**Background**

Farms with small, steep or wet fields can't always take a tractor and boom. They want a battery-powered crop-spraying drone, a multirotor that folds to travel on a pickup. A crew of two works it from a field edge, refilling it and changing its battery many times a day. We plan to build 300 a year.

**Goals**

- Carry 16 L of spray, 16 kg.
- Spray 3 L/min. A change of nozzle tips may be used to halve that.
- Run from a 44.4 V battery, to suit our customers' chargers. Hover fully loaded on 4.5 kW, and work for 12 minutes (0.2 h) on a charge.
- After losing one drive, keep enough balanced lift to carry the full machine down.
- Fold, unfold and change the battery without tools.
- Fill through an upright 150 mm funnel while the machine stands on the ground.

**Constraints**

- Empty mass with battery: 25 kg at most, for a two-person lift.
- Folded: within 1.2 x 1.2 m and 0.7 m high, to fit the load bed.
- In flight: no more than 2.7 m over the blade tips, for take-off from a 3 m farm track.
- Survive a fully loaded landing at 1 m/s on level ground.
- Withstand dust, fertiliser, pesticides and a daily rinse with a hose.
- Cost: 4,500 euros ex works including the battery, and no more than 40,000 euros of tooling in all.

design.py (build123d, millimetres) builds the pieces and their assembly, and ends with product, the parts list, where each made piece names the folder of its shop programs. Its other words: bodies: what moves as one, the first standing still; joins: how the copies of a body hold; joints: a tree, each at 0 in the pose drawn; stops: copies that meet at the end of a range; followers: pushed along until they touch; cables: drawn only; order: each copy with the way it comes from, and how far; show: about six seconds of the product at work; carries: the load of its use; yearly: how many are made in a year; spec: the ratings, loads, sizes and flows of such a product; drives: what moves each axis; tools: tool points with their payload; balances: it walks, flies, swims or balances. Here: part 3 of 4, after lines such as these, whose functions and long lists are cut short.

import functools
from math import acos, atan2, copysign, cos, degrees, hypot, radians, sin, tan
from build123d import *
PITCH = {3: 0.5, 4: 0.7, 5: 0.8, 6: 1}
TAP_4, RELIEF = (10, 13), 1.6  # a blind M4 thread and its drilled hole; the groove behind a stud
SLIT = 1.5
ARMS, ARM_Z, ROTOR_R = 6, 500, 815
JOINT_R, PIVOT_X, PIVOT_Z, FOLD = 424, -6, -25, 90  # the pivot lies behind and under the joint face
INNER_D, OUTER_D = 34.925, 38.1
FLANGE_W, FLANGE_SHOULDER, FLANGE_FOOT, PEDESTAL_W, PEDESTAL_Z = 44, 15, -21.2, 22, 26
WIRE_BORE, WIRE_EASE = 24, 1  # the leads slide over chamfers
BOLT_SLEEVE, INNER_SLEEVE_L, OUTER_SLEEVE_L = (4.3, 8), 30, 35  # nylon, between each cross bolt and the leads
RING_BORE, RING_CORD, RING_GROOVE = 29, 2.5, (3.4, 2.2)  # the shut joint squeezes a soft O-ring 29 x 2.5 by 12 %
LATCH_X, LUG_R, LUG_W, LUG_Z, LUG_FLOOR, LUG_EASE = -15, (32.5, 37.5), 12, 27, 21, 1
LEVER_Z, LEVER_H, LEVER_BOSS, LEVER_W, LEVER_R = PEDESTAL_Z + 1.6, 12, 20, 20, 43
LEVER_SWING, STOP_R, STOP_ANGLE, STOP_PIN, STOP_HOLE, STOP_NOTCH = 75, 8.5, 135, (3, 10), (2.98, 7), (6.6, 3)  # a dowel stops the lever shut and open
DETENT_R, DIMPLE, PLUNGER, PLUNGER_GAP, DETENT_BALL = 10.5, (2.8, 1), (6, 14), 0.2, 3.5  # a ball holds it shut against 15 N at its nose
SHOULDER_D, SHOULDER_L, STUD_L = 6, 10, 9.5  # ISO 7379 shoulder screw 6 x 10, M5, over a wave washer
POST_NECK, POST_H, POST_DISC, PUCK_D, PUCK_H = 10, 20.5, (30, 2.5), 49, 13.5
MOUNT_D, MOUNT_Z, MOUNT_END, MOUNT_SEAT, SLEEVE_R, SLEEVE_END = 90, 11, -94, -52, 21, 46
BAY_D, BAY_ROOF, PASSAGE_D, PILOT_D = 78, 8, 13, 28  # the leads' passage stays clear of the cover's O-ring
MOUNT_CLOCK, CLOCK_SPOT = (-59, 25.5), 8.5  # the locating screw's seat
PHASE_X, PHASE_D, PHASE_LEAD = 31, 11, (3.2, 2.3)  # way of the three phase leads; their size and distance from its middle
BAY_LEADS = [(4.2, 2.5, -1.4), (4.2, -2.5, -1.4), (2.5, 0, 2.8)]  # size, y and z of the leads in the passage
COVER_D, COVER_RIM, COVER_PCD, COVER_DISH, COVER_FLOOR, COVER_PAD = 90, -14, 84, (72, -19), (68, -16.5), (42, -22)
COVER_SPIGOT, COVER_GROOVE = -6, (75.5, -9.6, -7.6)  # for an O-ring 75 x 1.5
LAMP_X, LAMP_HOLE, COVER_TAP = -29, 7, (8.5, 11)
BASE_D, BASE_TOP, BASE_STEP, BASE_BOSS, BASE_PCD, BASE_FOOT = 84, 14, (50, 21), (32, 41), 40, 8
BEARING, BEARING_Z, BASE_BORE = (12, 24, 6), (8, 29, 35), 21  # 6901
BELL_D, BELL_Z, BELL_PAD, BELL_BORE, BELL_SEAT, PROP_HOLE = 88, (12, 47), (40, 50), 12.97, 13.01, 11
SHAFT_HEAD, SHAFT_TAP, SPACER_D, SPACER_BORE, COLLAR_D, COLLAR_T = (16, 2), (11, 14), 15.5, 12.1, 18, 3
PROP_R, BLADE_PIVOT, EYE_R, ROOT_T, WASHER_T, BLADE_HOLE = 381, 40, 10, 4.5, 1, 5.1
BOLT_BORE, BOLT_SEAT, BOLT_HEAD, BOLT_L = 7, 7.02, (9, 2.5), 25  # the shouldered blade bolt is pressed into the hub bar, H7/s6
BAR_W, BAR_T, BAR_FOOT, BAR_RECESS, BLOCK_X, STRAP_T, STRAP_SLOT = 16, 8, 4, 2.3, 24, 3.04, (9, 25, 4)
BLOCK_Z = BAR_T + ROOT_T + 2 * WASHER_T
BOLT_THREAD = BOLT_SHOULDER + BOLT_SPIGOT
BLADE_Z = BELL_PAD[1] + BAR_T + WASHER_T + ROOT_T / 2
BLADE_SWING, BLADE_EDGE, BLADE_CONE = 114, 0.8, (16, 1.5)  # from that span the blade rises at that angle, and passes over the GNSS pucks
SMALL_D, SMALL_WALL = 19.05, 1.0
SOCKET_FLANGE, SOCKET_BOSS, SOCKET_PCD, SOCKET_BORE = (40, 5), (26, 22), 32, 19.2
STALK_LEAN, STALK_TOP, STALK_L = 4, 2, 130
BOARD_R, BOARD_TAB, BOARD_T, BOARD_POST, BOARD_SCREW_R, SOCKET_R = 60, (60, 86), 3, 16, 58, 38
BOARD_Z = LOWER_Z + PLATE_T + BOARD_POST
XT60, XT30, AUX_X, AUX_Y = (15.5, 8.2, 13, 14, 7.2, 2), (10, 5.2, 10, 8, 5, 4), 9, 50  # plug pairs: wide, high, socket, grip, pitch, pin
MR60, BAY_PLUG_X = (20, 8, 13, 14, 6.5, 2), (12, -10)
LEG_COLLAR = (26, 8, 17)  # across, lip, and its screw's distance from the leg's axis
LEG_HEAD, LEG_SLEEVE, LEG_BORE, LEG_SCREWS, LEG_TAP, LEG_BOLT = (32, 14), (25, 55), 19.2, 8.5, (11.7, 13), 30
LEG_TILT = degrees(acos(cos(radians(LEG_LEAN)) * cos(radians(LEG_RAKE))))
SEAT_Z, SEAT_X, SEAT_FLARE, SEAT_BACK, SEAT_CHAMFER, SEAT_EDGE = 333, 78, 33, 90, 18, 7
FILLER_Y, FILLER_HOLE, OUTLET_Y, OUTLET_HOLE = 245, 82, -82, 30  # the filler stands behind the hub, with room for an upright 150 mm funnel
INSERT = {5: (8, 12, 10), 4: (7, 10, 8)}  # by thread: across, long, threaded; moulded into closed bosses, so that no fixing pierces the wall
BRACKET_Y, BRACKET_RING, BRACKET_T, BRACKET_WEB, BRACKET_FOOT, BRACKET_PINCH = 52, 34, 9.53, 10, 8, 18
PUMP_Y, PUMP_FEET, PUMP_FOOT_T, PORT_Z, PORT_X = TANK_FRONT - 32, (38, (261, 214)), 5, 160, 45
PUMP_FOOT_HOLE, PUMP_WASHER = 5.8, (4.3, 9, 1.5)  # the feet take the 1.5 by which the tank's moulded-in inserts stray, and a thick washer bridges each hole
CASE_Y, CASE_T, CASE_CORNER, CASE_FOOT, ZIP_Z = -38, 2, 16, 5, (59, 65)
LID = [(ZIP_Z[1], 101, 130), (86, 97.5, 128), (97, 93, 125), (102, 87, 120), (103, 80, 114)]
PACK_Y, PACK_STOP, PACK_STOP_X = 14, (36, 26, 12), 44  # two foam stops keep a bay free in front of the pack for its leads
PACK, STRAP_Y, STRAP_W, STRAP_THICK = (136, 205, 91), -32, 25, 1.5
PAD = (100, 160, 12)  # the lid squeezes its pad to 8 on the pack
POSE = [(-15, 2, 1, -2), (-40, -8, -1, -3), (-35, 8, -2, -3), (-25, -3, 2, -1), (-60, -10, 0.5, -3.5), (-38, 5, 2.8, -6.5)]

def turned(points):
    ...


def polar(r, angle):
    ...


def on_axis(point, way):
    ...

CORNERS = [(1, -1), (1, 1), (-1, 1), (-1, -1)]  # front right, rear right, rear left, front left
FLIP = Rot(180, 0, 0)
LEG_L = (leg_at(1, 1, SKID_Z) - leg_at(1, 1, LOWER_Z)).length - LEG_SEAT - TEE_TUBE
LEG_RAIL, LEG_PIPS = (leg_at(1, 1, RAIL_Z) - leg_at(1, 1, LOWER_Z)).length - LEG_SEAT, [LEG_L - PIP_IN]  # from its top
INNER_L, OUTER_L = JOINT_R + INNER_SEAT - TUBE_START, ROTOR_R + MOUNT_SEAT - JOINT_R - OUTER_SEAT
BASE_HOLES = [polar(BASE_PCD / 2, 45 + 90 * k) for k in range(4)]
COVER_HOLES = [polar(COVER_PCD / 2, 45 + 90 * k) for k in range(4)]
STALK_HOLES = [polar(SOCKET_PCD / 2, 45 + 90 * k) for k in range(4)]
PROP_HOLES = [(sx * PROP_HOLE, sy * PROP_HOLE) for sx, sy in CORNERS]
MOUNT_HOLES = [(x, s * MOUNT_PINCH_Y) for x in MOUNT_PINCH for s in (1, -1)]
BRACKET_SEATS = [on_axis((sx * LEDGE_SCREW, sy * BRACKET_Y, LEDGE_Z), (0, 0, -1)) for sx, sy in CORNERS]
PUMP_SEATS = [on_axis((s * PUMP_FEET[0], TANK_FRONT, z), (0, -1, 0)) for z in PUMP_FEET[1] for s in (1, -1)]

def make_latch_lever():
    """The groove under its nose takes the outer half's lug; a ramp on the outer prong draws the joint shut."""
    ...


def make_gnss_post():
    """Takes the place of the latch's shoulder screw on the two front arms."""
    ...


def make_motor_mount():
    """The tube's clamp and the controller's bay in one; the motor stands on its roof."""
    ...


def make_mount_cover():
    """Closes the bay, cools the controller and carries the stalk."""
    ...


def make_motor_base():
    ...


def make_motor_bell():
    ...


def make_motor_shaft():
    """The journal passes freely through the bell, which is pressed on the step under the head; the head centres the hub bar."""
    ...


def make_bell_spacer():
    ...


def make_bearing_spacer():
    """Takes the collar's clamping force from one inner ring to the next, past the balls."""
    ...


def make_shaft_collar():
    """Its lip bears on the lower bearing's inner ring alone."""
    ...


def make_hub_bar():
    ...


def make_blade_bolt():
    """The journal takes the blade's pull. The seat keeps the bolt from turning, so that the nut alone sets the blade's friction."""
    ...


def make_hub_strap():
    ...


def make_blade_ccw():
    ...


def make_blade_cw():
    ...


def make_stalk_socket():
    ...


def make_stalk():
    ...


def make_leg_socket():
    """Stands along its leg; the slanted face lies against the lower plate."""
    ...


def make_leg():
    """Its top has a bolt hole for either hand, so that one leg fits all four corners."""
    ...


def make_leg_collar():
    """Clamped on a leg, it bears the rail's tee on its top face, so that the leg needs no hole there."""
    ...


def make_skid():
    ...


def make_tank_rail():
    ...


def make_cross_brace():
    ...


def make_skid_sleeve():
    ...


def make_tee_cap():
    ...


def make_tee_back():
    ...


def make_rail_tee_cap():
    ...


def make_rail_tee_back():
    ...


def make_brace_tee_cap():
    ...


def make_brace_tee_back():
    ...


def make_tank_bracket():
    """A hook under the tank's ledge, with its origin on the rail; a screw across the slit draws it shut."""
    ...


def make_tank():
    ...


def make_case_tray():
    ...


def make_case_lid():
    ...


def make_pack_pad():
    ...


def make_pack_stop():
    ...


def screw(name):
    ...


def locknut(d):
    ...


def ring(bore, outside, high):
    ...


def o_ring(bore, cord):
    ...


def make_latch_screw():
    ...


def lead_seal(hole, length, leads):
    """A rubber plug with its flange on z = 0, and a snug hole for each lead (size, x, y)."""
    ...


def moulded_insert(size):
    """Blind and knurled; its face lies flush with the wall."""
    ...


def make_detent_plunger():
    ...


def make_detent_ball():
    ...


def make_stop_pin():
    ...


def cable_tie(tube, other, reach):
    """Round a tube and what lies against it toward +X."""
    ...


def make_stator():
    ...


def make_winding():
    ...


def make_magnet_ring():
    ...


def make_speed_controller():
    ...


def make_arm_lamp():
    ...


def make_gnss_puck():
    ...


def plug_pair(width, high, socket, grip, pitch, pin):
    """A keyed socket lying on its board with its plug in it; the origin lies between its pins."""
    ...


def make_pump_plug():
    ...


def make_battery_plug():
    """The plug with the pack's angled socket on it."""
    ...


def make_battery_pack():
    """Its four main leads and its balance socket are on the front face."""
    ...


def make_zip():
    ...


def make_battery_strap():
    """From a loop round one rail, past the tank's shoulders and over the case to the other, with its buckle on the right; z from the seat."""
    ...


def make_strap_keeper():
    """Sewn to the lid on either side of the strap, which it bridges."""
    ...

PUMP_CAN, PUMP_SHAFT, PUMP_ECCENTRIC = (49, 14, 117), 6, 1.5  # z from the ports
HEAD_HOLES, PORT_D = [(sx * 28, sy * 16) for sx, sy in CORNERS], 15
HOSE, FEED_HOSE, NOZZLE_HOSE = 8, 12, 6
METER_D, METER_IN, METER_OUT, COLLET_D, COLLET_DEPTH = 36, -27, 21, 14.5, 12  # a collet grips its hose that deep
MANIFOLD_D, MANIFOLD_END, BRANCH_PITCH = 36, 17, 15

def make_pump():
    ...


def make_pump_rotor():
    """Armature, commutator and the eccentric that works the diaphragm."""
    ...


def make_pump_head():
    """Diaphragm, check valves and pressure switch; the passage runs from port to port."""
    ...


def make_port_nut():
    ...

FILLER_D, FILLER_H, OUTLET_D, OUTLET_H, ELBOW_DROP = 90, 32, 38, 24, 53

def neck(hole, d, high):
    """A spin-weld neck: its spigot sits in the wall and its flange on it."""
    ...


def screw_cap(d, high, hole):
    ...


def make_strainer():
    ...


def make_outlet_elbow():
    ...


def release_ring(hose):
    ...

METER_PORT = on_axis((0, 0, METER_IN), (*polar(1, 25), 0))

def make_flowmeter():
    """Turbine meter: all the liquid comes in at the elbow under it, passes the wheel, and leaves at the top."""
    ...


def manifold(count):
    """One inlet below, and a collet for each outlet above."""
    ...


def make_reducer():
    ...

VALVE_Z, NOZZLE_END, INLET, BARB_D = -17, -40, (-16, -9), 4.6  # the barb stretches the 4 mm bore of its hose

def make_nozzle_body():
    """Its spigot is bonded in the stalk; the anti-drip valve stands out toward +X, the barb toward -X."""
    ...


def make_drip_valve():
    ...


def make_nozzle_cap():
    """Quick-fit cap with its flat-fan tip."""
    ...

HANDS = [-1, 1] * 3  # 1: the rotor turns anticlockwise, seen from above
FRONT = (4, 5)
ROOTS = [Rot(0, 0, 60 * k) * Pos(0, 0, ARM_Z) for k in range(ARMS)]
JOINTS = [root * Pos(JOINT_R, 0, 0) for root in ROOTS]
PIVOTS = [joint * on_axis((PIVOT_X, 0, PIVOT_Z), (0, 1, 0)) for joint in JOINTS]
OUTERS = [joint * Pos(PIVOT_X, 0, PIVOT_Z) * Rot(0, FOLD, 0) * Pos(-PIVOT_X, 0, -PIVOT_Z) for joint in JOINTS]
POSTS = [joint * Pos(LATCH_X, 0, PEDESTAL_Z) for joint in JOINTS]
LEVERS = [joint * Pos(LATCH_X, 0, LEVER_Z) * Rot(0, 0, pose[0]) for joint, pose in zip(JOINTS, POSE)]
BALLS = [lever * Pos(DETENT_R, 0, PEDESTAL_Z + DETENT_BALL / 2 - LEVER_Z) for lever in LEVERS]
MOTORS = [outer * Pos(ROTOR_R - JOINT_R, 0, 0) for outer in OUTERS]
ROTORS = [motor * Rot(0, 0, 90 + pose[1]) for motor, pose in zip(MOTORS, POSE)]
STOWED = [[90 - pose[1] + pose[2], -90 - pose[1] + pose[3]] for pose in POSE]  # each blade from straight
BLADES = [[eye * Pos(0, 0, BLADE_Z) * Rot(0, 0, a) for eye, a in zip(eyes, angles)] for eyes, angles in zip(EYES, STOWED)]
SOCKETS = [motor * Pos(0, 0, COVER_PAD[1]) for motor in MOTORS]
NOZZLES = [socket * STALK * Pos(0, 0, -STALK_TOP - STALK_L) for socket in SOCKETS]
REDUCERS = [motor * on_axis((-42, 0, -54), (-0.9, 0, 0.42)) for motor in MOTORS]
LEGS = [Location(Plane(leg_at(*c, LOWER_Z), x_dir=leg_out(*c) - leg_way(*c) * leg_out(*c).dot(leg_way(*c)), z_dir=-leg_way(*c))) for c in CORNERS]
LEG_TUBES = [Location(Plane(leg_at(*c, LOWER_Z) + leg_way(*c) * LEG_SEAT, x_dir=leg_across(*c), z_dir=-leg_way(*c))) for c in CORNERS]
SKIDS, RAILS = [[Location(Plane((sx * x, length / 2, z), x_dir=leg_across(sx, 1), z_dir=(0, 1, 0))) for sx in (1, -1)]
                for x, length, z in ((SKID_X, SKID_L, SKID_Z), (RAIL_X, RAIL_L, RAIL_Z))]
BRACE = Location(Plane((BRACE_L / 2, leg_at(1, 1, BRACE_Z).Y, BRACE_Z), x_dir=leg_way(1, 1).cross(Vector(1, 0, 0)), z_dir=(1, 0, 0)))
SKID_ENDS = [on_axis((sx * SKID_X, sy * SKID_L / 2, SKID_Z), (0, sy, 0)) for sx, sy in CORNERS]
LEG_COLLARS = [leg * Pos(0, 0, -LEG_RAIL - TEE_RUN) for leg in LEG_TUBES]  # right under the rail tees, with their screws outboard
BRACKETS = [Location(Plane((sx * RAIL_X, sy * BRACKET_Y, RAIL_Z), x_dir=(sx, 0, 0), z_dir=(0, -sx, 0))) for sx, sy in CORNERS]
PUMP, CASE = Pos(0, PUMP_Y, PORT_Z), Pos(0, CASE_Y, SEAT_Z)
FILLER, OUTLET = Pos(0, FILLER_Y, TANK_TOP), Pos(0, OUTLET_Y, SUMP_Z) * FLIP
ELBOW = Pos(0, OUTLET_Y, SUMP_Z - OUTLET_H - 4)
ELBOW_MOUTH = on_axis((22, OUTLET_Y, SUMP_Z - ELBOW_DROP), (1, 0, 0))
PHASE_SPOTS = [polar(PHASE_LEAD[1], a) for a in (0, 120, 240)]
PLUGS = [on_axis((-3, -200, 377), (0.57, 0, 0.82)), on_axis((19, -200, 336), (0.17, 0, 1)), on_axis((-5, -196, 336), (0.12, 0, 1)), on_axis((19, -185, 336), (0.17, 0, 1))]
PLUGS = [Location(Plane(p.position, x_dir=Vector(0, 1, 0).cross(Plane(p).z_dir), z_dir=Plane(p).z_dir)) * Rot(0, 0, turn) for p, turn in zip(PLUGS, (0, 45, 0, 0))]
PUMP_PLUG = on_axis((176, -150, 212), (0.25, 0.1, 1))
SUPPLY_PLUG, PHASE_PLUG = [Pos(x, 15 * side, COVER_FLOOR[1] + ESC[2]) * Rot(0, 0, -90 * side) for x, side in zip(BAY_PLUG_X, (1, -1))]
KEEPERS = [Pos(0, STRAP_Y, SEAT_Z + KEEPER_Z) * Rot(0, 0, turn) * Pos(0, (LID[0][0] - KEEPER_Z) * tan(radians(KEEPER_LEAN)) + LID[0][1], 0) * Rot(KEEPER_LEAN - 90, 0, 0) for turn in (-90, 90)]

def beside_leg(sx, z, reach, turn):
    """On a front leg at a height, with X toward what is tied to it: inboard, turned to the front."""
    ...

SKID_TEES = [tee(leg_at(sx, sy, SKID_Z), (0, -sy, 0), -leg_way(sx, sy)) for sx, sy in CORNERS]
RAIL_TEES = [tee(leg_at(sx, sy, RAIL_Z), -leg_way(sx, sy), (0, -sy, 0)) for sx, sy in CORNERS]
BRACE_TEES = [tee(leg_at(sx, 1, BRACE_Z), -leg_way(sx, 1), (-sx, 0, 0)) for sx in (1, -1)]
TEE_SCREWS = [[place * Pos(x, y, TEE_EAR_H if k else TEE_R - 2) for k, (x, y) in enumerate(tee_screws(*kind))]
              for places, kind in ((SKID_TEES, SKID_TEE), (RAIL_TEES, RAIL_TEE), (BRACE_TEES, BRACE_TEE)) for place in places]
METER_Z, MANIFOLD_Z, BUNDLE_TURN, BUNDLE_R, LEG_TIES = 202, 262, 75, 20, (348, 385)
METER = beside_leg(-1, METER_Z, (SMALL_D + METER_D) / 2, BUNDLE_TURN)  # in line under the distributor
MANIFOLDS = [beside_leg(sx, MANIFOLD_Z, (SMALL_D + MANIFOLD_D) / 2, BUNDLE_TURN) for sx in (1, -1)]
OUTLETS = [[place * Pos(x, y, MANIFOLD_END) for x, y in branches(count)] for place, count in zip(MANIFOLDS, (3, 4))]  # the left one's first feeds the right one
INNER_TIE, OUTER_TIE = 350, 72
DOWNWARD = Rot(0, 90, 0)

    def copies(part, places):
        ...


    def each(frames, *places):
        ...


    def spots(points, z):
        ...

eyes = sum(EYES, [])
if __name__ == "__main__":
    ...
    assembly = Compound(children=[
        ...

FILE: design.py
        *copies(o_ring(RING_BORE, RING_CORD), each(JOINTS, Pos(RING_CORD / 2 - RING_GROOVE[1], 0, 0) * DOWNWARD)),  # Damping ring
        *copies(make_latch_lever(), LEVERS),  # Latch lever
        *copies(make_stop_pin(), each(POSTS, Pos(*polar(STOP_R, STOP_ANGLE), -6))),  # Latch stop pin
        *copies(make_detent_plunger(), each(LEVERS, Pos(DETENT_R, 0, PEDESTAL_Z + PLUNGER_GAP - LEVER_Z))),  # Detent plunger
        *copies(make_detent_ball(), BALLS),  # Detent ball
        *copies(ring(6.4, 12, 1.6), POSTS),  # Latch washer
        *copies(ring(6.4, 12, 0.5), each(POSTS, Pos(0, 0, SHOULDER_L - 0.6))),  # Wave washer
        *copies(make_latch_screw(), POSTS[:FRONT[0]]),  # Latch screw
        *copies(make_gnss_post(), POSTS[FRONT[0]:]),  # GNSS post
        *copies(make_gnss_puck(), each(POSTS[FRONT[0]:], Pos(0, 0, POST_H))),  # GNSS puck
        *copies(make_motor_mount(), MOTORS),  # Motor mount
        *copies(screw("ISO4762 M4x20"), each(MOTORS, *spots(MOUNT_HOLES, MOUNT_Z))),  # Mount screw
        *copies(screw("ISO7380 M4x8"), each(MOTORS, on_axis((*MOUNT_CLOCK, 0), (0, 1, 0)))),  # Mount locating screw
        *copies(lead_seal(PASSAGE_D, 8, [(d, z, y) for d, y, z in BAY_LEADS]), each(MOTORS, Pos(MOUNT_SEAT, 0, 0) * Rot(0, -90, 0))),  # Passage seal
        *copies(lead_seal(PHASE_D, BASE_TOP - BAY_ROOF, [(PHASE_LEAD[0], x, y) for x, y in PHASE_SPOTS]), each(MOTORS, Pos(PHASE_X, 0, BAY_ROOF) * FLIP)),  # Phase seal
        *copies(make_motor_base(), MOTORS),  # Motor base
        *copies(screw("ISO4762 M4x12"), each(MOTORS, *each(spots(BASE_HOLES, BAY_ROOF), FLIP))),  # Motor screw
        *copies(make_stator(), MOTORS),  # Stator
        *copies(make_winding(), MOTORS),  # Winding
        *copies(ring(16.4, *BEARING[1:]), each(MOTORS, *[Pos(0, 0, z) for z in BEARING_Z])),  # Bearing outer ring
        *copies(ring(BEARING[0], 15.8, BEARING[2]), each(ROTORS, *[Pos(0, 0, z) for z in BEARING_Z])),  # Bearing inner ring
        *copies(make_motor_bell(), ROTORS),  # Motor bell
        *copies(make_magnet_ring(), ROTORS),  # Magnet ring
        *copies(make_motor_shaft(), ROTORS),  # Motor shaft
        *copies(make_bell_spacer(), each(ROTORS, Pos(0, 0, BASE_BOSS[1]))),  # Bell spacer
        *copies(make_bearing_spacer(), each(ROTORS, Pos(0, 0, BEARING_Z[0] + BEARING[2]))),  # Bearing spacer
        *copies(make_shaft_collar(), each(ROTORS, Pos(0, 0, BEARING_Z[0]))),  # Shaft collar
        *copies(screw("ISO7380 M5x12"), each(ROTORS, Pos(0, 0, BEARING_Z[0] - COLLAR_T) * FLIP)),  # Collar screw
        *copies(make_hub_bar(), each(ROTORS, Pos(0, 0, BELL_PAD[1]))),  # Hub bar
        *copies(screw("ISO4762 M3x10"), each(ROTORS, *spots(PROP_HOLES, BELL_PAD[1] + BAR_FOOT))),  # Hub screw
        *copies(make_hub_strap(), each(ROTORS, Pos(0, 0, BELL_PAD[1] + BLOCK_Z))),  # Hub strap
        *copies(screw("ISO7380 M3x10"), each(ROTORS, Pos(0, 0, BELL_PAD[1] + BLOCK_Z + STRAP_T))),  # Strap screw
        *copies(make_blade_bolt(), each(eyes, Pos(0, 0, BELL_PAD[1]))),  # Blade bolt
        *copies(locknut(5), each(eyes, Pos(0, 0, BELL_PAD[1] + BLOCK_Z + STRAP_T))),  # Blade nut
        *copies(ring(7.3, 19, WASHER_T), each(eyes, Pos(0, 0, BELL_PAD[1] + BAR_T), Pos(0, 0, BLADE_Z + ROOT_T / 2))),  # Friction washer
        *copies(make_blade_cw(), sum(BLADES[0::2], [])),  # Blade CW
        *copies(make_blade_ccw(), sum(BLADES[1::2], [])),  # Blade CCW
        *copies(make_mount_cover(), MOTORS),  # Mount cover
        *copies(o_ring(75, 1.5), each(MOTORS, Pos(0, 0, sum(COVER_GROOVE[1:]) / 2))),  # Cover seal
        *copies(screw("ISO7380 M3x10"), each(MOTORS, *each(spots(COVER_HOLES, COVER_RIM), FLIP))),  # Cover screw
        *copies(make_speed_controller(), each(MOTORS, Pos(0, 0, COVER_FLOOR[1]))),  # Speed controller
        *copies(plug_pair(*XT60), each(MOTORS, SUPPLY_PLUG)),  # Supply plug
        *copies(plug_pair(*MR60), each(MOTORS, PHASE_PLUG)),  # Phase plug
        *copies(make_arm_lamp(), each(MOTORS, Pos(LAMP_X, 0, COVER_DISH[1]))),  # Arm lamp
        *copies(make_stalk_socket(), SOCKETS),  # Stalk socket

        *copies(screw("ISO4762 M3x10"), each(SOCKETS, *each(spots(STALK_HOLES, -SOCKET_FLANGE[1]), FLIP))),  # Stalk screw
        *copies(make_stalk(), each(NOZZLES, Pos(0, 0, STALK_L))),  # Stalk
        *copies(make_nozzle_body(), NOZZLES),  # Nozzle body
        *copies(make_drip_valve(), each(NOZZLES, Pos(0, 0, VALVE_Z) * DOWNWARD)),  # Drip valve
        *copies(make_nozzle_cap(), each(NOZZLES, Pos(0, 0, NOZZLE_END))),  # Nozzle cap
        *copies(make_reducer(), REDUCERS),  # Hose reducer
        *copies(release_ring(HOSE), each(REDUCERS, Pos(0, 0, COLLET_DEPTH + 1))),  # Reducer ring
        *copies(release_ring(NOZZLE_HOSE), each(REDUCERS, FLIP * Pos(0, 0, COLLET_DEPTH + 1))),  # Small reducer ring
        *copies(cable_tie(INNER_D, HOSE + 0.4, (INNER_D + HOSE) / 2 + 0.3), each(ROOTS, Pos(INNER_TIE, 0, 0) * DOWNWARD)),  # Inner tie
        *copies(cable_tie(OUTER_D, HOSE + 0.4, (OUTER_D + HOSE) / 2 + 0.3), each(OUTERS, Pos(OUTER_TIE, 0, 0) * DOWNWARD)),  # Outer tie
        *copies(make_leg_socket(), LEGS),  # Leg socket
        *copies(make_leg_collar(), LEG_COLLARS),  # Leg collar
        *copies(screw("ISO4762 M4x16"), each(LEG_COLLARS, on_axis((LEG_COLLAR[2], SLIT / 2 + LEG_COLLAR[1], -BRACKET_T / 2), (0, 1, 0)))),  # Leg collar screw
        *copies(make_leg(), LEG_TUBES),  # Leg
        *copies(screw("ISO7380 M3x30"), each(LEGS, on_axis((0, LEG_SLEEVE[0] / 2, -LEG_BOLT), (0, 1, 0)))),  # Leg bolt
        *copies(locknut(3), each(LEGS, on_axis((0, -LEG_SLEEVE[0] / 2, -LEG_BOLT), (0, -1, 0)))),  # Leg nut
        *copies(make_skid(), SKIDS),  # Skid
        *copies(make_skid_sleeve(), SKID_ENDS),  # Skid sleeve
        *copies(turned([(0, 4), (8, 4), (9.5, 2.5), (9.5, 0), (8.9, 0), (8.9, -12), (6.5, -12), (6.5, 0), (0, 0)]), SKID_ENDS),  # Skid plug
        *copies(make_tank_rail(), RAILS),  # Tank rail
        BRACE * make_cross_brace(),  # Cross brace-1
        *copies(make_tee_cap(), SKID_TEES),  # Tee cap
        *copies(make_tee_back(), each(SKID_TEES, FLIP)),  # Tee back
        *copies(make_rail_tee_cap(), RAIL_TEES),  # Rail tee cap
        *copies(make_rail_tee_back(), each(RAIL_TEES, FLIP)),  # Rail tee back
        *copies(make_brace_tee_cap(), BRACE_TEES),  # Brace tee cap
        *copies(make_brace_tee_back(), each(BRACE_TEES, FLIP)),  # Brace tee back
        *copies(screw("TAPPING 2.9x19"), [places[0] for places in TEE_SCREWS]),  # Tee post screw
        *copies(screw("TAPPING 2.9x13"), [place for places in TEE_SCREWS for place in places[1:]]),  # Tee ear screw
        Location() * make_tank(),  # Tank-1
        *copies(moulded_insert(5), BRACKET_SEATS),  # Tank insert
        *copies(moulded_insert(4), PUMP_SEATS),  # Pump insert
        *copies(make_tank_bracket(), BRACKETS),  # Tank bracket
        *copies(screw("ISO7380 M5x16"), each(BRACKET_SEATS, Pos(0, 0, BRACKET_FOOT))),  # Bracket screw
        *copies(screw("ISO4762 M4x20"), each(BRACKETS, on_axis((SLIT / 2 + BRACKET_WEB, -BRACKET_PINCH, 0), (1, 0, 0)))),  # Bracket pinch screw
        FILLER * neck(FILLER_HOLE, FILLER_D, FILLER_H),  # Filler neck-1
        FILLER * Pos(0, 0, FILLER_H) * screw_cap(FILLER_D, 16, 2),  # Filler cap-1
        OUTLET * neck(OUTLET_HOLE, OUTLET_D, OUTLET_H),  # Outlet neck-1
        OUTLET * Pos(0, 0, OUTLET_H) * screw_cap(OUTLET_D, 14, 13),  # Outlet cap-1
        OUTLET * Pos(0, 0, OUTLET_H) * make_strainer(),  # Strainer-1
        ELBOW * make_outlet_elbow(),  # Outlet elbow-1
        ELBOW_MOUTH * release_ring(FEED_HOSE),  # Elbow ring-1
        PUMP * make_pump(),  # Pump-1
        PUMP * make_pump_rotor(),  # Pump rotor-1
        PUMP * make_pump_head(),  # Pump head-1
        *copies(screw("ISO7380 M4x10"), each([PUMP], *each(spots(HEAD_HOLES, PUMP_CAN[1] - 3), FLIP))),  # Pump head screw
        *copies(make_port_nut(), [PUMP * on_axis((s * PORT_X, 0, 0), (s, 0, 0)) for s in (1, -1)]),  # Port nut
        *copies(ring(*PUMP_WASHER), each(PUMP_SEATS, Pos(0, 0, PUMP_FOOT_T))),  # Pump washer
        *copies(screw("ISO7380 M4x12"), each(PUMP_SEATS, Pos(0, 0, PUMP_FOOT_T + PUMP_WASHER[2]))),  # Pump screw
        PUMP_PLUG * make_pump_plug(),  # Pump plug-1
        METER * make_flowmeter(),  # Flowmeter-1
        METER * METER_PORT * Pos(0, 0, 24) * release_ring(FEED_HOSE),  # Flowmeter ring-1
        METER * Pos(0, 0, METER_OUT) * release_ring(HOSE),  # Flowmeter outlet ring-1
        beside_leg(-1, METER_Z, 0, BUNDLE_TURN) * cable_tie(SMALL_D, METER_D, (SMALL_D + METER_D) / 2),  # Flowmeter tie-1
        MANIFOLDS[0] * manifold(3),  # Manifold-1
        *copies(release_ring(HOSE), [MANIFOLDS[0] * FLIP * Pos(0, 0, MANIFOLD_END), *OUTLETS[0]]),  # Manifold ring
        MANIFOLDS[1] * manifold(4),  # Distributor-1
        *copies(release_ring(HOSE), [MANIFOLDS[1] * FLIP * Pos(0, 0, MANIFOLD_END), *OUTLETS[1]]),  # Distributor ring
        *copies(cable_tie(SMALL_D, MANIFOLD_D, (SMALL_D + MANIFOLD_D) / 2), [beside_leg(sx, MANIFOLD_Z, 0, BUNDLE_TURN) * Pos(0, 0, 1) for sx in (1, -1)]),  # Manifold tie
        *copies(cable_tie(SMALL_D, 20, BUNDLE_R), [beside_leg(sx, z, 0, BUNDLE_TURN) for sx in (1, -1) for z in LEG_TIES]),  # Leg tie
        CASE * make_case_tray(),  # Case tray-1
        CASE * make_case_lid(),  # Case lid-1
        CASE * Pos(0, PACK_Y, LID[-1][0] - CASE_T - PAD[2]) * make_pack_pad(),  # Pack pad-1
        CASE * make_zip(),  # Zip-1
        CASE * Pos(0, PACK_Y, CASE_T) * make_battery_pack(),  # Battery pack-1
        *copies(make_pack_stop(), each([CASE], *[Pos(s * PACK_STOP_X, PACK_Y - (PACK[1] + PACK_STOP[1]) / 2, CASE_T) for s in (1, -1)])),  # Pack stop
        *copies(make_strap_keeper(), KEEPERS),  # Strap keeper
        Pos(0, STRAP_Y, SEAT_Z) * make_battery_strap(),  # Battery strap-1
        *copies(make_battery_plug(), PLUGS[:2]),  # Red plug
        *copies(make_battery_plug(), PLUGS[2:]),  # Black plug
    ])


# ---------------------------------------------------------------- the product

def at(place, x=0, y=0, z=0):
    return list((place * Pos(x, y, z)).position)


def way(place, x=0, y=0, z=0):
    return list((place * Pos(x, y, z)).position - place.position)


def of(name, k=0, each=1):
    """The copies of a piece that belong to arm, leg or group k."""
    return [f"{name}-{k * each + n + 1}" for n in range(each)]


def every(name, count):
    return of(name, 0, count)


def blade(k, j):
    return f"Blade {'CCW' if HANDS[k] > 0 else 'CW'}-{k // 2 * 2 + j + 1}"


def latch_post(k):
    return f"GNSS post-{k - FRONT[0] + 1}" if k in FRONT else f"Latch screw-{k + 1}"


def thread(d, start, end, male=False, pitch=None):
    return {"male": male, "d": d, "pitch": pitch or PITCH[d], "from": [0, 0, start], "to": [0, 0, end]}


def made(name, material, finish, **more):
    return {name: {"folder": name.lower().replace(" ", "_"), "material": material, "finish": finish, **more}}


def bought(name, what, finish=None, material=None, grams=None, **more):
    given = {"bought": what, "finish": finish, "material": material, "grams": grams, **more}
    return {name: {key: value for key, value in given.items() if value is not None}}


ALU, HARD_ALU, STAINLESS, NYLON = "aluminium 6061-T6", "aluminium 7075-T6", "stainless steel 303", "PA6-GF30"
BLACK, CARBON, RED, BLUE, PLASTIC, WHITE = "#17181a anodised aluminium", "#26282c anodised aluminium", "#ee2f32 plastic", "#5b8fe8 plastic", "#1c1d20 plastic", "#eceef2 plastic"
MOTOR = "frameless outrunner motor 78 x 18, 36N42P, 110 rpm/V, 44.4 V 55 A, stator and magnet ring"
PUMP_MOTOR = "brushed pump motor 12 V 60 W, 3000 rpm, with eccentric and foot"
DETENT = "ball spring plunger M6 x 14, stainless, heavy spring 19 to 28 N, stroke 1"
NOZZLE = "spray nozzle 110-015 with filter, anti-drip valve and quick-fit cap"  # six give 2 to 3.6 L/min at 1 to 3 bar; smaller tips go down to 1 L/min
SCREWS = {"Clamp foot screw": "ISO7380 M4x12", "Clamp screw": "ISO7380 M4x40", "Plate screw": "ISO7380 M4x10", "Canopy screw": "ISO7380 M4x10",
          "Board post screw": "ISO7380 M3x10", "Board screw": "ISO7380 M3x10", "Inner pinch screw": "ISO4762 M3x12", "Outer pinch screw": "ISO4762 M3x12",
          "Inner cross bolt": "ISO7380 M4x45", "Outer cross bolt": "ISO4762 M4x50", "Inner cross nut": "ISO10511 M4", "Outer cross nut": "ISO10511 M4",
          "Pivot screw": "ISO7380 M4x8", "Mount screw": "ISO4762 M4x20", "Motor screw": "ISO4762 M4x12", "Collar screw": "ISO7380 M5x12",
          "Hub screw": "ISO4762 M3x10", "Strap screw": "ISO7380 M3x10", "Blade nut": "ISO7040 M5",
          "Cover screw": "ISO7380 M3x10", "Stalk screw": "ISO4762 M3x10", "Leg bolt": "ISO7380 M3x30", "Leg nut": "ISO10511 M3",
          "Tee post screw": "TAPPING 2.9x19", "Tee ear screw": "TAPPING 2.9x13", "Bracket screw": "ISO7380 M5x16", "Pump screw": "ISO7380 M4x12",
          "Pump head screw": "ISO7380 M4x10", "Leg socket screw": "ISO4762 M5x65", "Skirt screw": "ISO7380 M3x6",
          "Root locating screw": "ISO7380 M4x8", "Mount locating screw": "ISO7380 M4x8", "Bracket pinch screw": "ISO4762 M4x20", "Leg collar screw": "ISO4762 M4x16", "Latch stop pin": "ISO2338 3x10"}

pieces = {}
for entry in [
    *[made(name, ALU, BLACK) for name in ("Root clamp", "Canopy post", "Outer hinge", "Latch lever", "Motor mount", "Mount cover", "Motor base", "Motor bell",
                                          "Hub bar", "Hub strap", "Stalk socket", "Tank bracket", "Leg collar", "Hub spacer")],
    *[made(name, ALU, CARBON) for name in ("Inner tube", "Outer tube", "Stalk", "Skid", "Tank rail", "Cross brace", "Lower plate", "Upper plate")],
    made("Leg", HARD_ALU, CARBON),
    *[made(name, STAINLESS, "stainless steel") for name in ("Pivot pin", "Motor shaft", "Bell spacer", "Bearing spacer", "Shaft collar")],
    *[made(name, NYLON, PLASTIC) for name in ("Tee cap", "Tee back", "Rail tee cap", "Rail tee back", "Brace tee cap", "Brace tee back")],
    *[made(name, "ABS", RED) for name in ("Canopy", "Skirt")],
    *[made(name, "fabric", "#24252c fabric") for name in ("Case tray", "Case lid")],  # fabric-faced EVA foam
    made("Inner hinge", ALU, BLACK, threads=[{**thread(5, 0, 0), "from": [LATCH_X, 0, PEDESTAL_Z], "to": [LATCH_X, 0, WIRE_BORE / 2]}]),
    made("GNSS post", STAINLESS, "stainless steel", threads=[thread(5, -RELIEF, -STUD_L, True)]),
    made("Blade bolt", STAINLESS, "stainless steel", threads=[thread(5, BOLT_THREAD, BOLT_L, True)]),
    made("Leg socket", ALU, BLACK, threads=[{**thread(5, 0, 0), "from": at(Rot(0, LEG_TILT, 0), s * LEG_SCREWS), "to": at(Rot(0, LEG_TILT, 0), s * LEG_SCREWS, 0, -LEG_TAP[0])} for s in (1, -1)]),
    made("Tank", "HDPE", WHITE), made("Rim gasket", "foam", "#d82a2e foam"), *[made(name, "foam", "#2b2b2d foam") for name in ("Skid sleeve", "Pack pad", "Pack stop")],
    made("Distribution board", "FR4", "black plastic"),
    *[bought(name, what, "stainless steel") for name, what in SCREWS.items()],
    *[bought(f"Blade {hand}", f"folding propeller blade 30 x 9 inch, {hand}, carbon laminate, for 4500 rpm", "#303236 plastic", "carbon fibre laminate", 51) for hand in ("CW", "CCW")],
    bought("Latch washer", "NYLON M6"), bought("Canopy washer", "NYLON M4"), bought("Skirt washer", "NYLON M3"),
    bought("Pump washer", "thick washer {} x {} x {}".format(*PUMP_WASHER), "blackened stainless steel", "stainless steel 304", 0.6),
    bought("Detent plunger", DETENT, "stainless steel", "stainless steel 303", 1.8, threads=[thread(PLUNGER[0], PLUNGER[1], 0, True)]),
    bought("Detent ball", DETENT, "stainless steel", "stainless steel 420", 0.2),
    bought("Fold bumper", "polyurethane bumper 12.7 x 12.7 x 5.8, 90 Shore A", "black rubber", "TPU", 1.1),
    *[bought(name, f"nylon spacer 4.3 x 8 x {length}", PLASTIC, "PA6", 1.3) for name, length in (("Inner bolt sleeve", INNER_SLEEVE_L), ("Outer bolt sleeve", OUTER_SLEEVE_L))],
    bought("Wave washer", "DIN137 M6", "stainless steel"),
    bought("Latch screw", "shoulder screw ISO 7379 6 x 10, M5", "stainless steel", "stainless steel 304", 6, threads=[thread(5, 0, -STUD_L, True)]),
    bought("Pivot washer", "acetal shim washer 6.1 x 10 x 0.5", PLASTIC, "acetal (POM)", 0.05),
    bought("Friction washer", "PTFE washer 7.3 x 19 x 1", PLASTIC, "PTFE", 0.4),
    bought("Damping ring", "ORING 29x2.5", "#b0302c rubber", "silicone"),  # 50 Shore A
    bought("Cover seal", "ORING 75x1.5", "black rubber", "rubber NBR"),
    bought("Bearing outer ring", "BEARING 6901"), bought("Bearing inner ring", "BEARING 6901"),
    bought("Stator", MOTOR, "dark steel", "electrical steel M270-35A", 190), bought("Winding", MOTOR, "copper", "copper", 110), bought("Magnet ring", MOTOR, "steel", "steel", 120),
    bought("Speed controller", "FOC speed controller 6-14S 80 A, potted", PLASTIC, "epoxy", 55),
    bought("Arm lamp", "navigation LED lamp 12 V 1 W", "#d9dcdc plastic", "PC", 6),
    bought("GNSS puck", "GNSS receiver with compass, 5 V 0.5 W", WHITE, "ABS", 28),
    bought("Flight controller", "flight controller with inertial sensors and barometer, 5 V 3 W", "#3a3c42 paint", "aluminium", 70),
    bought("Power module", "power module 12-60 V to 5 V 3 A, with voltage sensing", PLASTIC, "ABS", 30),
    bought("Pump driver", "pump driver module 24-60 V to 12 V 8 A, PWM input", "#3a3c42 paint", "aluminium", 50),
    bought("Receiver", "radio receiver 2.4 GHz, 5 V 0.5 W", PLASTIC, "ABS", 15),
    bought("Indicator", "status LED 5 V in a panel bezel", "#d9dcdc plastic", "PC", 2),
    bought("Arm plug", "XT60PW connector, socket and plug, 60 A", "#f0c020 plastic", "PA6", 9),
    bought("Supply plug", "XT60I connector with signal pin, socket and plug, 60 A", "#f0c020 plastic", "PA6", 9),
    bought("Phase plug", "MR60 three-pole connector, socket and plug, 60 A", "#f0c020 plastic", "PA6", 11),
    bought("Service plug", "XT30PW connector, socket and plug, 30 A", "#f0c020 plastic", "PA6", 3),
    bought("Pump plug", "XT30 connector, socket and plug, 30 A", "#f0c020 plastic", "PA6", 3),
    bought("Red plug", "AS150 anti-spark connector 150 A, single pole, red, pin on the craft's side", "#e03848 plastic", "PA6", 18),
    bought("Black plug", "AS150 connector 150 A, single pole, black, socket on the craft's side", PLASTIC, "PA6", 18),
    bought("Battery pack", "lithium polymer battery 12S 44.4 V 22 Ah 25C, two 8 AWG leads a pole, with charge protection board, thermistor and balance socket",
           "#30343c plastic", "lithium polymer", 5100),
    bought("Zip", "coil zip 6 mm, 900 long", PLASTIC, "fabric", 15),
    bought("Battery strap", "webbing strap 25 mm with cam buckle and a loop at each end", "#1c1d20 fabric", "fabric", 35),
    bought("Strap keeper", "webbing 12 mm, 60 long", "#1c1d20 fabric", "fabric", 0.7),
    bought("Board post", f"hex standoff M3 x {BOARD_POST}, tapped through", "brass", "brass", 2.5, threads=[thread(3, BOARD_POST, 0)]),
    bought("Arm grommet", "rubber grommet 35 x 40", "black rubber", "rubber EPDM", 4),
    bought("Lead grommet", "rubber grommet 6.5 x 12", "black rubber", "rubber EPDM", 0.7),
    bought("Side grommet", "rubber grommet 8.5 x 12", "black rubber", "rubber EPDM", 0.6),
    bought("Passage seal", "three-hole cable grommet 13 mm", "black rubber", "rubber EPDM", 2),
    bought("Phase seal", "three-hole cable grommet 11 mm", "black rubber", "silicone", 0.7),
    bought("Skid plug", "ribbed tube end plug 19 mm", "#3a3b3f rubber", "rubber EPDM", 2.5),
    *[bought(name, "blind knurled insert for rotational moulding, M{}, {} x {}".format(size, *INSERT[size]), "stainless steel", "stainless steel 303", grams,
             threads=[thread(size, 0, -INSERT[size][2])]) for name, size, grams in (("Tank insert", 5, 3.2), ("Pump insert", 4, 2.2))],
    bought("Filler neck", "spin-weld tank neck 90 mm", WHITE, "HDPE", 60, threads=[thread(FILLER_D, FILLER_H, FILLER_H - 18, True, 4)]),
    bought("Filler cap", "vented screw cap 90 mm with seal", "#e8d830 plastic", "PP", 42, threads=[thread(FILLER_D, -16, 0, False, 4)]),
    bought("Outlet neck", "spin-weld tank neck 38 mm", WHITE, "HDPE", 18, threads=[thread(OUTLET_D, OUTLET_H, OUTLET_H - 16, True, 3)]),
    *[bought(name, "tank outlet cap 38 mm with strainer and 12 mm push-in elbow", finish, "PP", grams, **more) for name, finish, grams, more in (
        ("Outlet cap", WHITE, 11, {"threads": [thread(OUTLET_D, -14, 0, False, 3)]}), ("Strainer", WHITE, 2, {}), ("Outlet elbow", PLASTIC, 12, {}), ("Elbow ring", BLUE, 1, {}))],
    bought("Pump", PUMP_MOTOR, PLASTIC, "steel", 300, threads=[{**thread(4, 0, 0), "from": [x, y, PUMP_CAN[1]], "to": [x, y, PUMP_CAN[1] + 15]} for x, y in HEAD_HOLES]),
    bought("Pump rotor", PUMP_MOTOR, "copper", "steel", 190),
    bought("Pump head", "diaphragm pump head 5 L/min, 5 bar, with check valves and pressure switch", "#2c3038 plastic", "PP", 110,
           threads=[{**thread(PORT_D, 0, 0, True, 1.5), "from": [s * 26, 0, 0], "to": [s * (PORT_X - 3), 0, 0]} for s in (1, -1)]),
    bought("Port nut", "hose nut for 12 mm hose", "#35aee6 plastic", "PP", 3, threads=[thread(PORT_D, -17, -3, False, 1.5)]),
    *[bought(name, what, finish, "acetal (POM)", grams) for what, parts in (
        ("in-line turbine flowmeter 0.3-6 L/min, 5 V, push-in ports 12 and 8 mm", (("Flowmeter", WHITE, 35), ("Flowmeter ring", BLUE, 1), ("Flowmeter outlet ring", BLUE, 0.5))),
        ("push-in triple branch fitting 8 mm", (("Manifold", PLASTIC, 18), ("Manifold ring", BLUE, 0.5))),
        ("push-in four-way branch fitting 8 mm", (("Distributor", PLASTIC, 20), ("Distributor ring", BLUE, 0.5))),
        ("push-in reducer fitting 8 to 6 mm", (("Hose reducer", PLASTIC, 4), ("Reducer ring", BLUE, 0.5), ("Small reducer ring", BLUE, 0.3)))) for name, finish, grams in parts],
    bought("Nozzle body", NOZZLE, PLASTIC, NYLON, 12), bought("Drip valve", NOZZLE, PLASTIC, NYLON, 8), bought("Nozzle cap", NOZZLE, "#22b884 plastic", "acetal (POM)", 5),
    *[bought(name, "cable tie 4 x 200", PLASTIC, "PA6", 0.8, flexible=True) for name in ("Inner tie", "Outer tie", "Leg tie", "Manifold tie", "Flowmeter tie")],
    bought("Lead tie", "cable tie 4 x 100", PLASTIC, "PA6", 0.3, flexible=True),
]:
    pieces.update(entry)

bodies, joints, stops, followers, joins, drives, order = {"frame": []}, [], [], [], [], [], []


def put(copies, start=(0, 0, 1), travel=40, place=Location()):
    return {"put": [copies] if isinstance(copies, str) else copies, "from": way(place, *start), "travel": travel}


def tied(copies):
    return {"put": copies, "in_place": "tied"}


ABOVE, BELOW, OUTBOARD, INBOARD = (0, 0, 1), (0, 0, -1), (1, 0, 0), (-1, 0, 0)

# Hub, as far as the arms
order += [put("Lower plate-1"), put(every("Root clamp", 6)), put(every("Clamp foot screw", 24), BELOW), put(every("Board post", 4)),
          put(every("Board post screw", 4), BELOW),
          {"group": "board", "steps": [put("Distribution board-1"), put(every("Arm plug", 6) + every("Service plug", 2)), put("Flight controller-1")]},
          put("@board", travel=60), put(every("Board screw", 4), travel=60), put(["Power module-1", "Pump driver-1", "Receiver-1"], travel=60)]
joins += [[plug, "Distribution board-1", "solder"] for plug in every("Arm plug", 6) + every("Service plug", 2)]
joins += [["Flight controller-1", "Distribution board-1", "glue"], *[[unit, "Lower plate-1", "glue"] for unit in ("Power module-1", "Pump driver-1", "Receiver-1")]]

# Arms
for k in range(ARMS):
    n, joint, outer, motor = k + 1, JOINTS[k], OUTERS[k], MOTORS[k]
    one = lambda *names: [f"{name}-{n}" for name in names]
    bodies[f"arm {n}"] = [
        *one("Outer hinge", "Outer tube", "Outer cross bolt", "Outer cross nut", "Motor mount", "Motor base", "Stator", "Winding", "Mount cover", "Cover seal",
             "Speed controller", "Arm lamp", "Stalk socket", "Stalk", "Nozzle body", "Drip valve", "Nozzle cap", "Hose reducer", "Outer tie", "Passage seal", "Phase seal",
             "Reducer ring", "Small reducer ring", "Outer bolt sleeve", "Fold bumper", "Mount locating screw", "Supply plug", "Phase plug"),
        *of("Outer pinch screw", k, 2), *of("Bearing outer ring", k, 3),
        *[copy for name in ("Mount screw", "Motor screw", "Cover screw", "Stalk screw") for copy in of(name, k, 4)]]
    bodies[f"lever {n}"] = one("Latch lever", "Detent plunger")
    bodies[f"ball {n}"] = one("Detent ball")
    bodies[f"rotor {n}"] = [*one("Motor bell", "Magnet ring", "Motor shaft", "Bell spacer", "Bearing spacer", "Shaft collar", "Collar screw", "Hub bar", "Hub strap", "Strap screw"),
                            *of("Bearing inner ring", k, 3), *of("Hub screw", k, 4), *of("Blade bolt", k, 2), *of("Blade nut", k, 2), *of("Friction washer", k, 4)]
    shut = -POSE[k][0]
    unlatched = {f"latch {n}": shut - LEVER_SWING}
    spread = {f"blade {n}{'ab'[j]}": -STOWED[k][j] for j in (0, 1)}
    joints += [{"name": f"latch {n}", "type": "hinge", "on": "frame", "moves": f"lever {n}", "at": at(LEVERS[k], z=4), "axis": [0, 0, 1],
                "range": [shut - LEVER_SWING, shut], "holds_by": one("Wave washer", "Latch lever")},
               {"name": f"detent {n}", "type": "slide", "on": f"lever {n}", "moves": f"ball {n}", "at": at(BALLS[k]), "axis": [0, 0, 1], "range": [-0.8, 0.2]},
               {"name": f"fold {n}", "type": "hinge", "on": "frame", "moves": f"arm {n}", "at": at(PIVOTS[k]), "axis": way(joint, y=-1), "range": [0, FOLD],
                "after": unlatched, "holds_by": one("Latch lever", "Outer hinge")},
               {"name": f"spin {n}", "type": "hinge", "on": f"arm {n}", "moves": f"rotor {n}", "at": at(motor, z=25), "axis": way(motor, z=HANDS[k]),
                "after": {**unlatched, f"fold {n}": FOLD, **spread}}]
    stops += [{"joint": f"fold {n}", "at": 0, "between": one("Fold bumper", "Inner hinge")}, {"joint": f"fold {n}", "at": FOLD, "between": one("Outer hinge", "Inner hinge")},
              *[{"joint": f"latch {n}", "at": end, "between": one("Latch lever", "Latch stop pin")} for end in (shut - LEVER_SWING, shut)]]
    followers.append({"joint": f"detent {n}", "between": one("Detent ball", "Inner hinge"), "toward": -1})
    drives.append({"joint": f"spin {n}", "by": one("Stator", "Magnet ring"), "rated": 2.5, "peak": 4.5, "speed": 25200})
    for j, name in enumerate(spread):
        other = list(spread)[1 - j]
        bodies[name] = [blade(k, j)]
        joints.append({"name": name, "type": "hinge", "on": f"rotor {n}", "moves": name, "at": at(BLADES[k][j]), "axis": way(motor, z=1),
                       "range": [spread[name] - BLADE_SWING, spread[name] + BLADE_SWING], "after": {**unlatched, f"fold {n}": FOLD, other: spread[other]},
                       "holds_by": [of("Friction washer", 2 * k + j, 2)[1], blade(k, j)]})
    rings = list(zip(of("Bearing outer ring", k, 3), of("Bearing inner ring", k, 3)))
    joins += [[*one("Stator", "Motor base"), "glue"], [*one("Magnet ring", "Motor bell"), "glue"], [*one("Motor shaft", "Motor bell"), "press"],
              *[[outside, f"Motor base-{n}", "glue"] for outside, inside in rings], [*one("Latch stop pin", "Inner hinge"), "press"], [*one("Fold bumper", "Outer hinge"), "glue"],
              *[[plug, f"Speed controller-{n}", "solder"] for plug in one("Supply plug", "Phase plug")], *[[bolt, f"Hub bar-{n}", "press"] for bolt in of("Blade bolt", k, 2)],
              [*one("Speed controller", "Mount cover"), "glue"], [*one("Arm lamp", "Mount cover"), "glue"], [*one("Stalk", "Stalk socket"), "glue"],
              [*one("Nozzle body", "Stalk"), "glue"], [*one("Outer tube", "Motor mount"), "clamp"], [*one("Outer tube", "Outer hinge"), "clamp"],
              [*one("Inner tube", "Inner hinge"), "clamp"], [*one("Root clamp", "Inner tube"), "clamp"], [*one("Arm grommet", "Inner tube"), "press"],
              [*one("Damping ring", "Inner hinge"), "glue"],  # silicone adhesive keeps the ring in its open groove
              [*one("Inner tie", "Inner tube"), "tie"], [*one("Outer tie", "Outer tube"), "tie"], [*one("Passage seal", "Motor mount"), "press"], [*one("Phase seal", "Motor mount"), "press"]]
    joins += [[locked, f"{holder}-{n}", "glue"] for holder, copies in (
        ("Motor shaft", one("Collar screw")), ("Motor bell", of("Hub screw", k, 4)), ("Hub bar", one("Strap screw")),
        ("Pivot pin", one("Pivot screw")), ("Latch lever", one("Detent plunger")), ("Inner hinge", [latch_post(k)])) for locked in copies]
    order += [
        {"group": f"bell {n}", "steps": [put(one("Motor bell")), put(one("Motor shaft"), ABOVE, 50, motor), put(one("Magnet ring"), BELOW, 40, motor),
                                         put(one("Bell spacer"), BELOW, 45, motor)]},
        {"group": f"motor {n}", "steps": [
            put(one("Motor base")), put(list(rings[0]), BELOW, 20, motor), put(one("Bearing spacer"), ABOVE, 35, motor), *[put(list(pair), ABOVE, 20, motor) for pair in rings[1:]],
            put(one("Stator", "Winding"), ABOVE, 30, motor), put(f"@bell {n}", ABOVE, 45, motor), put(one("Shaft collar"), BELOW, 15, motor), put(one("Collar screw"), BELOW, 20, motor)]},
        {"group": f"cover {n}", "steps": [
            put(one("Mount cover")), put(one("Cover seal"), ABOVE, 15, motor), put(one("Speed controller"), ABOVE, 25, motor), put(one("Supply plug", "Phase plug"), ABOVE, 15, motor),
            put(one("Arm lamp"), BELOW, 20, motor), put(one("Stalk socket"), BELOW, 20, motor), put(of("Stalk screw", k, 4), BELOW, 35, motor), put(one("Stalk"), BELOW, 30, NOZZLES[k]),
            put(one("Nozzle body", "Drip valve", "Nozzle cap"), BELOW, 25, NOZZLES[k])]},
        {"group": f"drive {n}", "steps": [put(one("Motor mount")), put(f"@motor {n}", ABOVE, 25, motor), put(of("Motor screw", k, 4), BELOW, 35, motor),
                                          put(one("Phase seal"), BELOW, 30, motor), put(one("Passage seal"), INBOARD, 55, motor),
                                          put(f"@cover {n}", BELOW, 25, motor), put(of("Cover screw", k, 4), BELOW, 25, motor)]},
        {"group": f"heel {n}", "steps": [put(one("Outer hinge")), put(one("Fold bumper"), INBOARD, 15, outer)]},
        {"group": f"arm {n}", "steps": [
            put(one("Inner hinge")), put(one("Damping ring"), OUTBOARD, 15, joint), put(f"@heel {n}", BELOW, 30, joint), put(of("Pivot washer", k, 2), INBOARD, 70, joint),
            put(one("Pivot pin"), (0, 1, 0), 50, joint), put(one("Pivot screw"), (0, -1, 0), 15, joint), put(one("Latch stop pin", "Latch washer")), put(one("Latch lever")),
            put(one("Detent plunger", "Detent ball")), put(one("Wave washer")), put(latch_post(k)),
            put(one("Inner tube"), INBOARD, 50, joint), put(one("Inner bolt sleeve"), INBOARD, INNER_L, joint), put(one("Inner cross bolt"), ABOVE, 60, joint),
            put(one("Inner cross nut"), BELOW, 12, joint), put(of("Inner pinch screw", k, 2)),
            put(one("Outer tube"), OUTBOARD, 50, outer), put(one("Outer bolt sleeve"), OUTBOARD, OUTER_L, outer), put(one("Outer cross bolt"), ABOVE, 50, outer),
            put(one("Outer cross nut"), BELOW, 12, outer), put(of("Outer pinch screw", k, 2), ABOVE, 35, outer), put(f"@drive {n}", OUTBOARD, 50, outer),
            put(one("Mount locating screw"), (0, 1, 0), 20, outer), put(of("Mount screw", k, 4), ABOVE, 40, outer), put(one("Arm grommet"), INBOARD, 100, joint)]},
        put(f"@arm {n}", OUTBOARD, 260, joint), put(one("Root locating screw")),
        put(one("Hose reducer", "Reducer ring", "Small reducer ring"), (0, 1, 0), 50, joint), tied(one("Inner tie", "Outer tie"))]  # the reducer hangs between its two hoses

# Hub shut
order += [put(every("Hub spacer", 4), travel=60),
          {"group": "upper plate", "steps": [put("Upper plate-1"), put(every("Canopy post", 4)), put(every("Plate screw", 4), BELOW)]}, put("@upper plate"),
          put(every("Clamp screw", 24), travel=50),
          {"group": "skirt", "steps": [put("Skirt-1"), put(every("Lead grommet", 4) + every("Side grommet", 2), BELOW), put("Indicator-1", (0, -1, 0)), put(every("Rim gasket", 6))]},
          put("@skirt", BELOW, 60), put(every("Skirt washer", 6), BELOW), put(every("Skirt screw", 6), BELOW), tied(every("Lead tie", 4))]
joins += [["Indicator-1", "Skirt-1", "glue"], *[[g, "Skirt-1", "snap"] for g in every("Lead grommet", 4) + every("Side grommet", 2)], *[[g, "Skirt-1", "glue"] for g in every("Rim gasket", 6)]]

# Landing gear
for n, leg in enumerate(LEGS):
    order += [put(of("Leg socket", n), BELOW, 30, leg), put(of("Leg socket screw", n, 2), travel=70), put(of("Leg", n), BELOW, 50, leg),
              put(of("Leg bolt", n), (0, 1, 0), 35, leg), put(of("Leg nut", n), (0, -1, 0), 12, leg),
              put(of("Leg collar", n), BELOW, LEG_L - LEG_RAIL, leg), put(of("Leg collar screw", n), (0, 1, 0), 25, LEG_COLLARS[n])]
    joins.append([f"Leg collar-{n + 1}", f"Leg-{n + 1}", "clamp"])
for side, ends in enumerate(((0, 1), (2, 3))):
    order += [{"group": f"skid {side + 1}", "steps": [put(of("Skid", side))] + [put(of(name, n), ABOVE, 130, SKID_ENDS[n]) for n in ends for name in ("Skid sleeve", "Skid plug")]},
              {"group": f"rail {side + 1}", "steps": [put(of("Tank rail", side))] + [put(of("Tank bracket", n), (0, CORNERS[n][1], 0), 60) for n in ends]}]
    joins += [[f"{name}-{n + 1}", f"Skid-{side + 1}", "press"] for n in ends for name in ("Skid sleeve", "Skid plug")]
    joins += [[f"Tank bracket-{n + 1}", f"Tank rail-{side + 1}", "clamp"] for n in ends]
ear_screws = iter(every("Tee ear screw", sum(len(places) - 1 for places in TEE_SCREWS)))
for step, tube, kind, numbers, places, first in (
        [(put(f"@skid {s + 1}", BELOW, 60), f"Skid-{s + 1}", "Tee", (2 * s, 2 * s + 1), SKID_TEES, 0) for s in (0, 1)]
        + [({"put": [f"@rail {s + 1}"], "path": [[40 * sx, 0, 0], [490 * sx, -340, 0]]}, f"Tank rail-{s + 1}", "Rail tee", (2 * s, 2 * s + 1), RAIL_TEES, 4) for s, sx in enumerate((1, -1))]
        + [(put("Cross brace-1", BELOW, 60), "Cross brace-1", "Brace tee", (0, 1), BRACE_TEES, 8)]):
    order.append(step)
    for n in numbers:
        order += [put(of(f"{kind} back", n), BELOW, 20, places[n]), put(of(f"{kind} cap", n), ABOVE, 20, places[n]),
                  put(of("Tee post screw", first + n) + [next(ear_screws) for place in TEE_SCREWS[first + n][1:]], ABOVE, 25, places[n])]
        joins += [[f"{kind} {half}-{n + 1}", held, "clamp"] for half in ("cap", "back") for held in (f"Leg-{n + 1 + (kind == 'Brace tee')}", tube)]

# Tank and pump
order += [{"group": "pump", "steps": [put(["Pump-1", "Pump rotor-1"]), put("Pump head-1", BELOW), put(every("Pump head screw", 4), BELOW, 55),
                                      put("Port nut-1", OUTBOARD), put("Port nut-2", INBOARD)]},
          {"group": "tank", "steps": [
    put("Tank-1"), put(every("Tank insert", 4), BELOW, 20), put(every("Pump insert", 4), (0, -1, 0), 20), put("Filler neck-1"), put("Filler cap-1"), put("Outlet neck-1", BELOW),
    put(["Outlet cap-1", "Strainer-1", "Outlet elbow-1", "Elbow ring-1"], BELOW, 50), put("@pump", (0, -1, 0)),
    put(every("Pump washer", 4), (0, -1, 0)), put(every("Pump screw", 4), (0, -1, 0))]},
    put("@tank", (0, -1, 0), 520), put(every("Bracket screw", 4), BELOW, 25), *[put(of("Bracket pinch screw", n), OUTBOARD, 25, BRACKETS[n]) for n in range(4)],
    put(["Flowmeter-1", "Flowmeter ring-1", "Flowmeter outlet ring-1"], (0, -1, 0)), tied(["Flowmeter tie-1"]),
    put(["Manifold-1", *every("Manifold ring", 4)], (0, -1, 0)), put(["Distributor-1", *every("Distributor ring", 5)], (0, -1, 0)),
    tied(every("Manifold tie", 2)), tied(every("Leg tie", 4)), put("Pump plug-1", (0, -1, 0))]
joins += [*[[insert, "Tank-1", "overmould"] for insert in every("Tank insert", 4) + every("Pump insert", 4)],
          ["Filler neck-1", "Tank-1", "weld"], ["Outlet neck-1", "Tank-1", "weld"], ["Flowmeter tie-1", "Flowmeter-1", "tie"], ["Flowmeter tie-1", "Leg-4", "tie"]]
for n, (leg, fitting) in enumerate((("Leg-1", "Manifold-1"), ("Leg-4", "Distributor-1"))):
    joins += [[f"Manifold tie-{n + 1}", fitting, "tie"], *[[tie, leg, "tie"] for tie in of("Manifold tie", n) + of("Leg tie", n, 2)]]
bodies["pump shaft"] = ["Pump rotor-1"]

joints.append({"name": "pump", "type": "hinge", "on": "frame", "moves": "pump shaft", "at": at(PUMP, z=70), "axis": [0, 0, 1]})
drives.append({"joint": "pump", "by": ["Pump-1", "Pump rotor-1"], "rated": 0.15, "peak": 0.3, "speed": 18000})

# Canopy, antennas, propellers, battery
order += [put("Canopy-1", travel=80), put(every("Canopy washer", 4)), put(every("Canopy screw", 4)), put(every("GNSS puck", 2))]
joins += [[f"GNSS puck-{n}", f"GNSS post-{n}", "glue"] for n in (1, 2)]
for k, motor in enumerate(MOTORS):
    washers = of("Friction washer", k, 4)
    order += [{"group": f"propeller {k + 1}", "steps": [put(of("Hub bar", k)), put(of("Blade bolt", k, 2), BELOW, 30, motor)] + [
        put(copies, ABOVE, 25, motor) for copies in (washers[0::2], [blade(k, 0), blade(k, 1)], washers[1::2], of("Hub strap", k), of("Strap screw", k), of("Blade nut", k, 2))]},
        put(f"@propeller {k + 1}", ABOVE, 30, motor), put(of("Hub screw", k, 4), ABOVE, 30, motor)]
order += [{"group": "lid", "steps": [put("Case lid-1"), put("Pack pad-1", BELOW, 60), put("Strap keeper-1", OUTBOARD), put("Strap keeper-2", INBOARD)]},
          {"group": "battery", "steps": [put("Case tray-1"), put("Zip-1"), put(every("Pack stop", 2), travel=70), put("Battery pack-1", travel=70), put("@lid", travel=50)]},
          put("@battery", (0, -1, 0), 290), tied(["Battery strap-1"]), put(every("Black plug", 2), (0, -1, 0)), put(every("Red plug", 2), (0, -1, 0))]
joins += [["Zip-1", "Case tray-1", "sew"], ["Zip-1", "Case lid-1", "sew"], ["Pack pad-1", "Case lid-1", "glue"], ["Battery pack-1", "Case tray-1", "rests"],
          *[[stop, "Case tray-1", "glue"] for stop in every("Pack stop", 2)], *[[keeper, "Case lid-1", "sew"] for keeper in every("Strap keeper", 2)],
          *[["Battery strap-1", held, "tie"] for held in ("Case lid-1", *every("Tank rail", 2))]]  # its cam buckle draws it tight

# Supply rails
#   44.4 V bus, 100 A in hover and 300 A for seconds: one 12S 22 Ah pack with two 8 AWG leads and two 150 A plugs a pole. Both red leads are plus
#     and both black ones minus, and red and black are of opposite gender, so that no way of plugging in shorts or reverses the pack.
#     The red anti-spark plugs are the isolator, put in last and pulled first; the radio's disarm switch stops all drives.
#     The bus has no fuse or cut-off, since either would drop the craft: the pack's board guards its charging only.
#   12 V, 5 A: pump driver, from service plug 1 behind a fuse.   5 V, 3 A: power module, from service plug 2 behind a fuse.
# Loads and inputs
#   Rotor motors, 52 A peak each, of which the controller draws 50 A at most from the bus: 80 A controller in the mount, three phase leads with a plug,
#     no brake or encoder (back-EMF). 4200 rpm takes 46.6 V of the charged pack's 50.4; at 44.4 V a rotor gives 4060 rpm and 119 N.
#     Two 12 AWG leads from the arm's XT60 plug and a signal lead from the flight controller run inside the tubes to a plug on the controller,
#     which also feeds the arm's lamp.
#   Pump: pump driver, by a two-core lead with an XT30 plug.   Flowmeter, two GNSS pucks, receiver, indicator: flight controller, a lead each.
WORLD = Location()


def via(body, place, *points):
    """Points (x, y, z) in a place's own frame; three more numbers give the direction there."""
    return [(body, Vector(at(place, *p[:3])), Vector(way(place, *p[3:])) if p[3:] else None) for p in points]


def fixed(*points):
    return via("frame", WORLD, *points)


def cable(d, finish, points):
    def heading(n):
        before, here, after = (points[m][1] for m in (n - 1, n, n + 1))
        return (here - before).normalized() + (after - here).normalized()
    return {"d": d, "finish": finish, "through": [[body, list(p), list((heading(n) if to is None else to).normalized())] for n, (body, p, to) in enumerate(points)]}


RED_WIRE, BRAIDED_RED, BLACK_WIRE, CLEAR_HOSE = "#d83038 rubber", "#6a2026 rubber", "black rubber", "#d5dfdb plastic"
BOARD_TOP, CONTROLLER_Z, cables = BOARD_Z + BOARD_T, BOARD_Z + 13, []

# The arm's leads pass both bolt sleeves on one side. They lie in a wave in the inner tube, which takes up the 40 mm that a rising arm gives back.
# In the bay the supply and phase leads run in loops, so that the cover comes 40 mm away before they are unplugged.
ARM_LEADS = [(BRAIDED_RED, (67, 3.6, -2), 6.8, -2.2), (BLACK_WIRE, (67, -3.6, -2), 6.8, 2.2), (BLACK_WIRE, None, 9.4, 0)]
SUPPLY_LOOPS = [(2.5, -4.2), (-2.5, -4.2), (0, 0)]  # inward of the loop's middle, and height
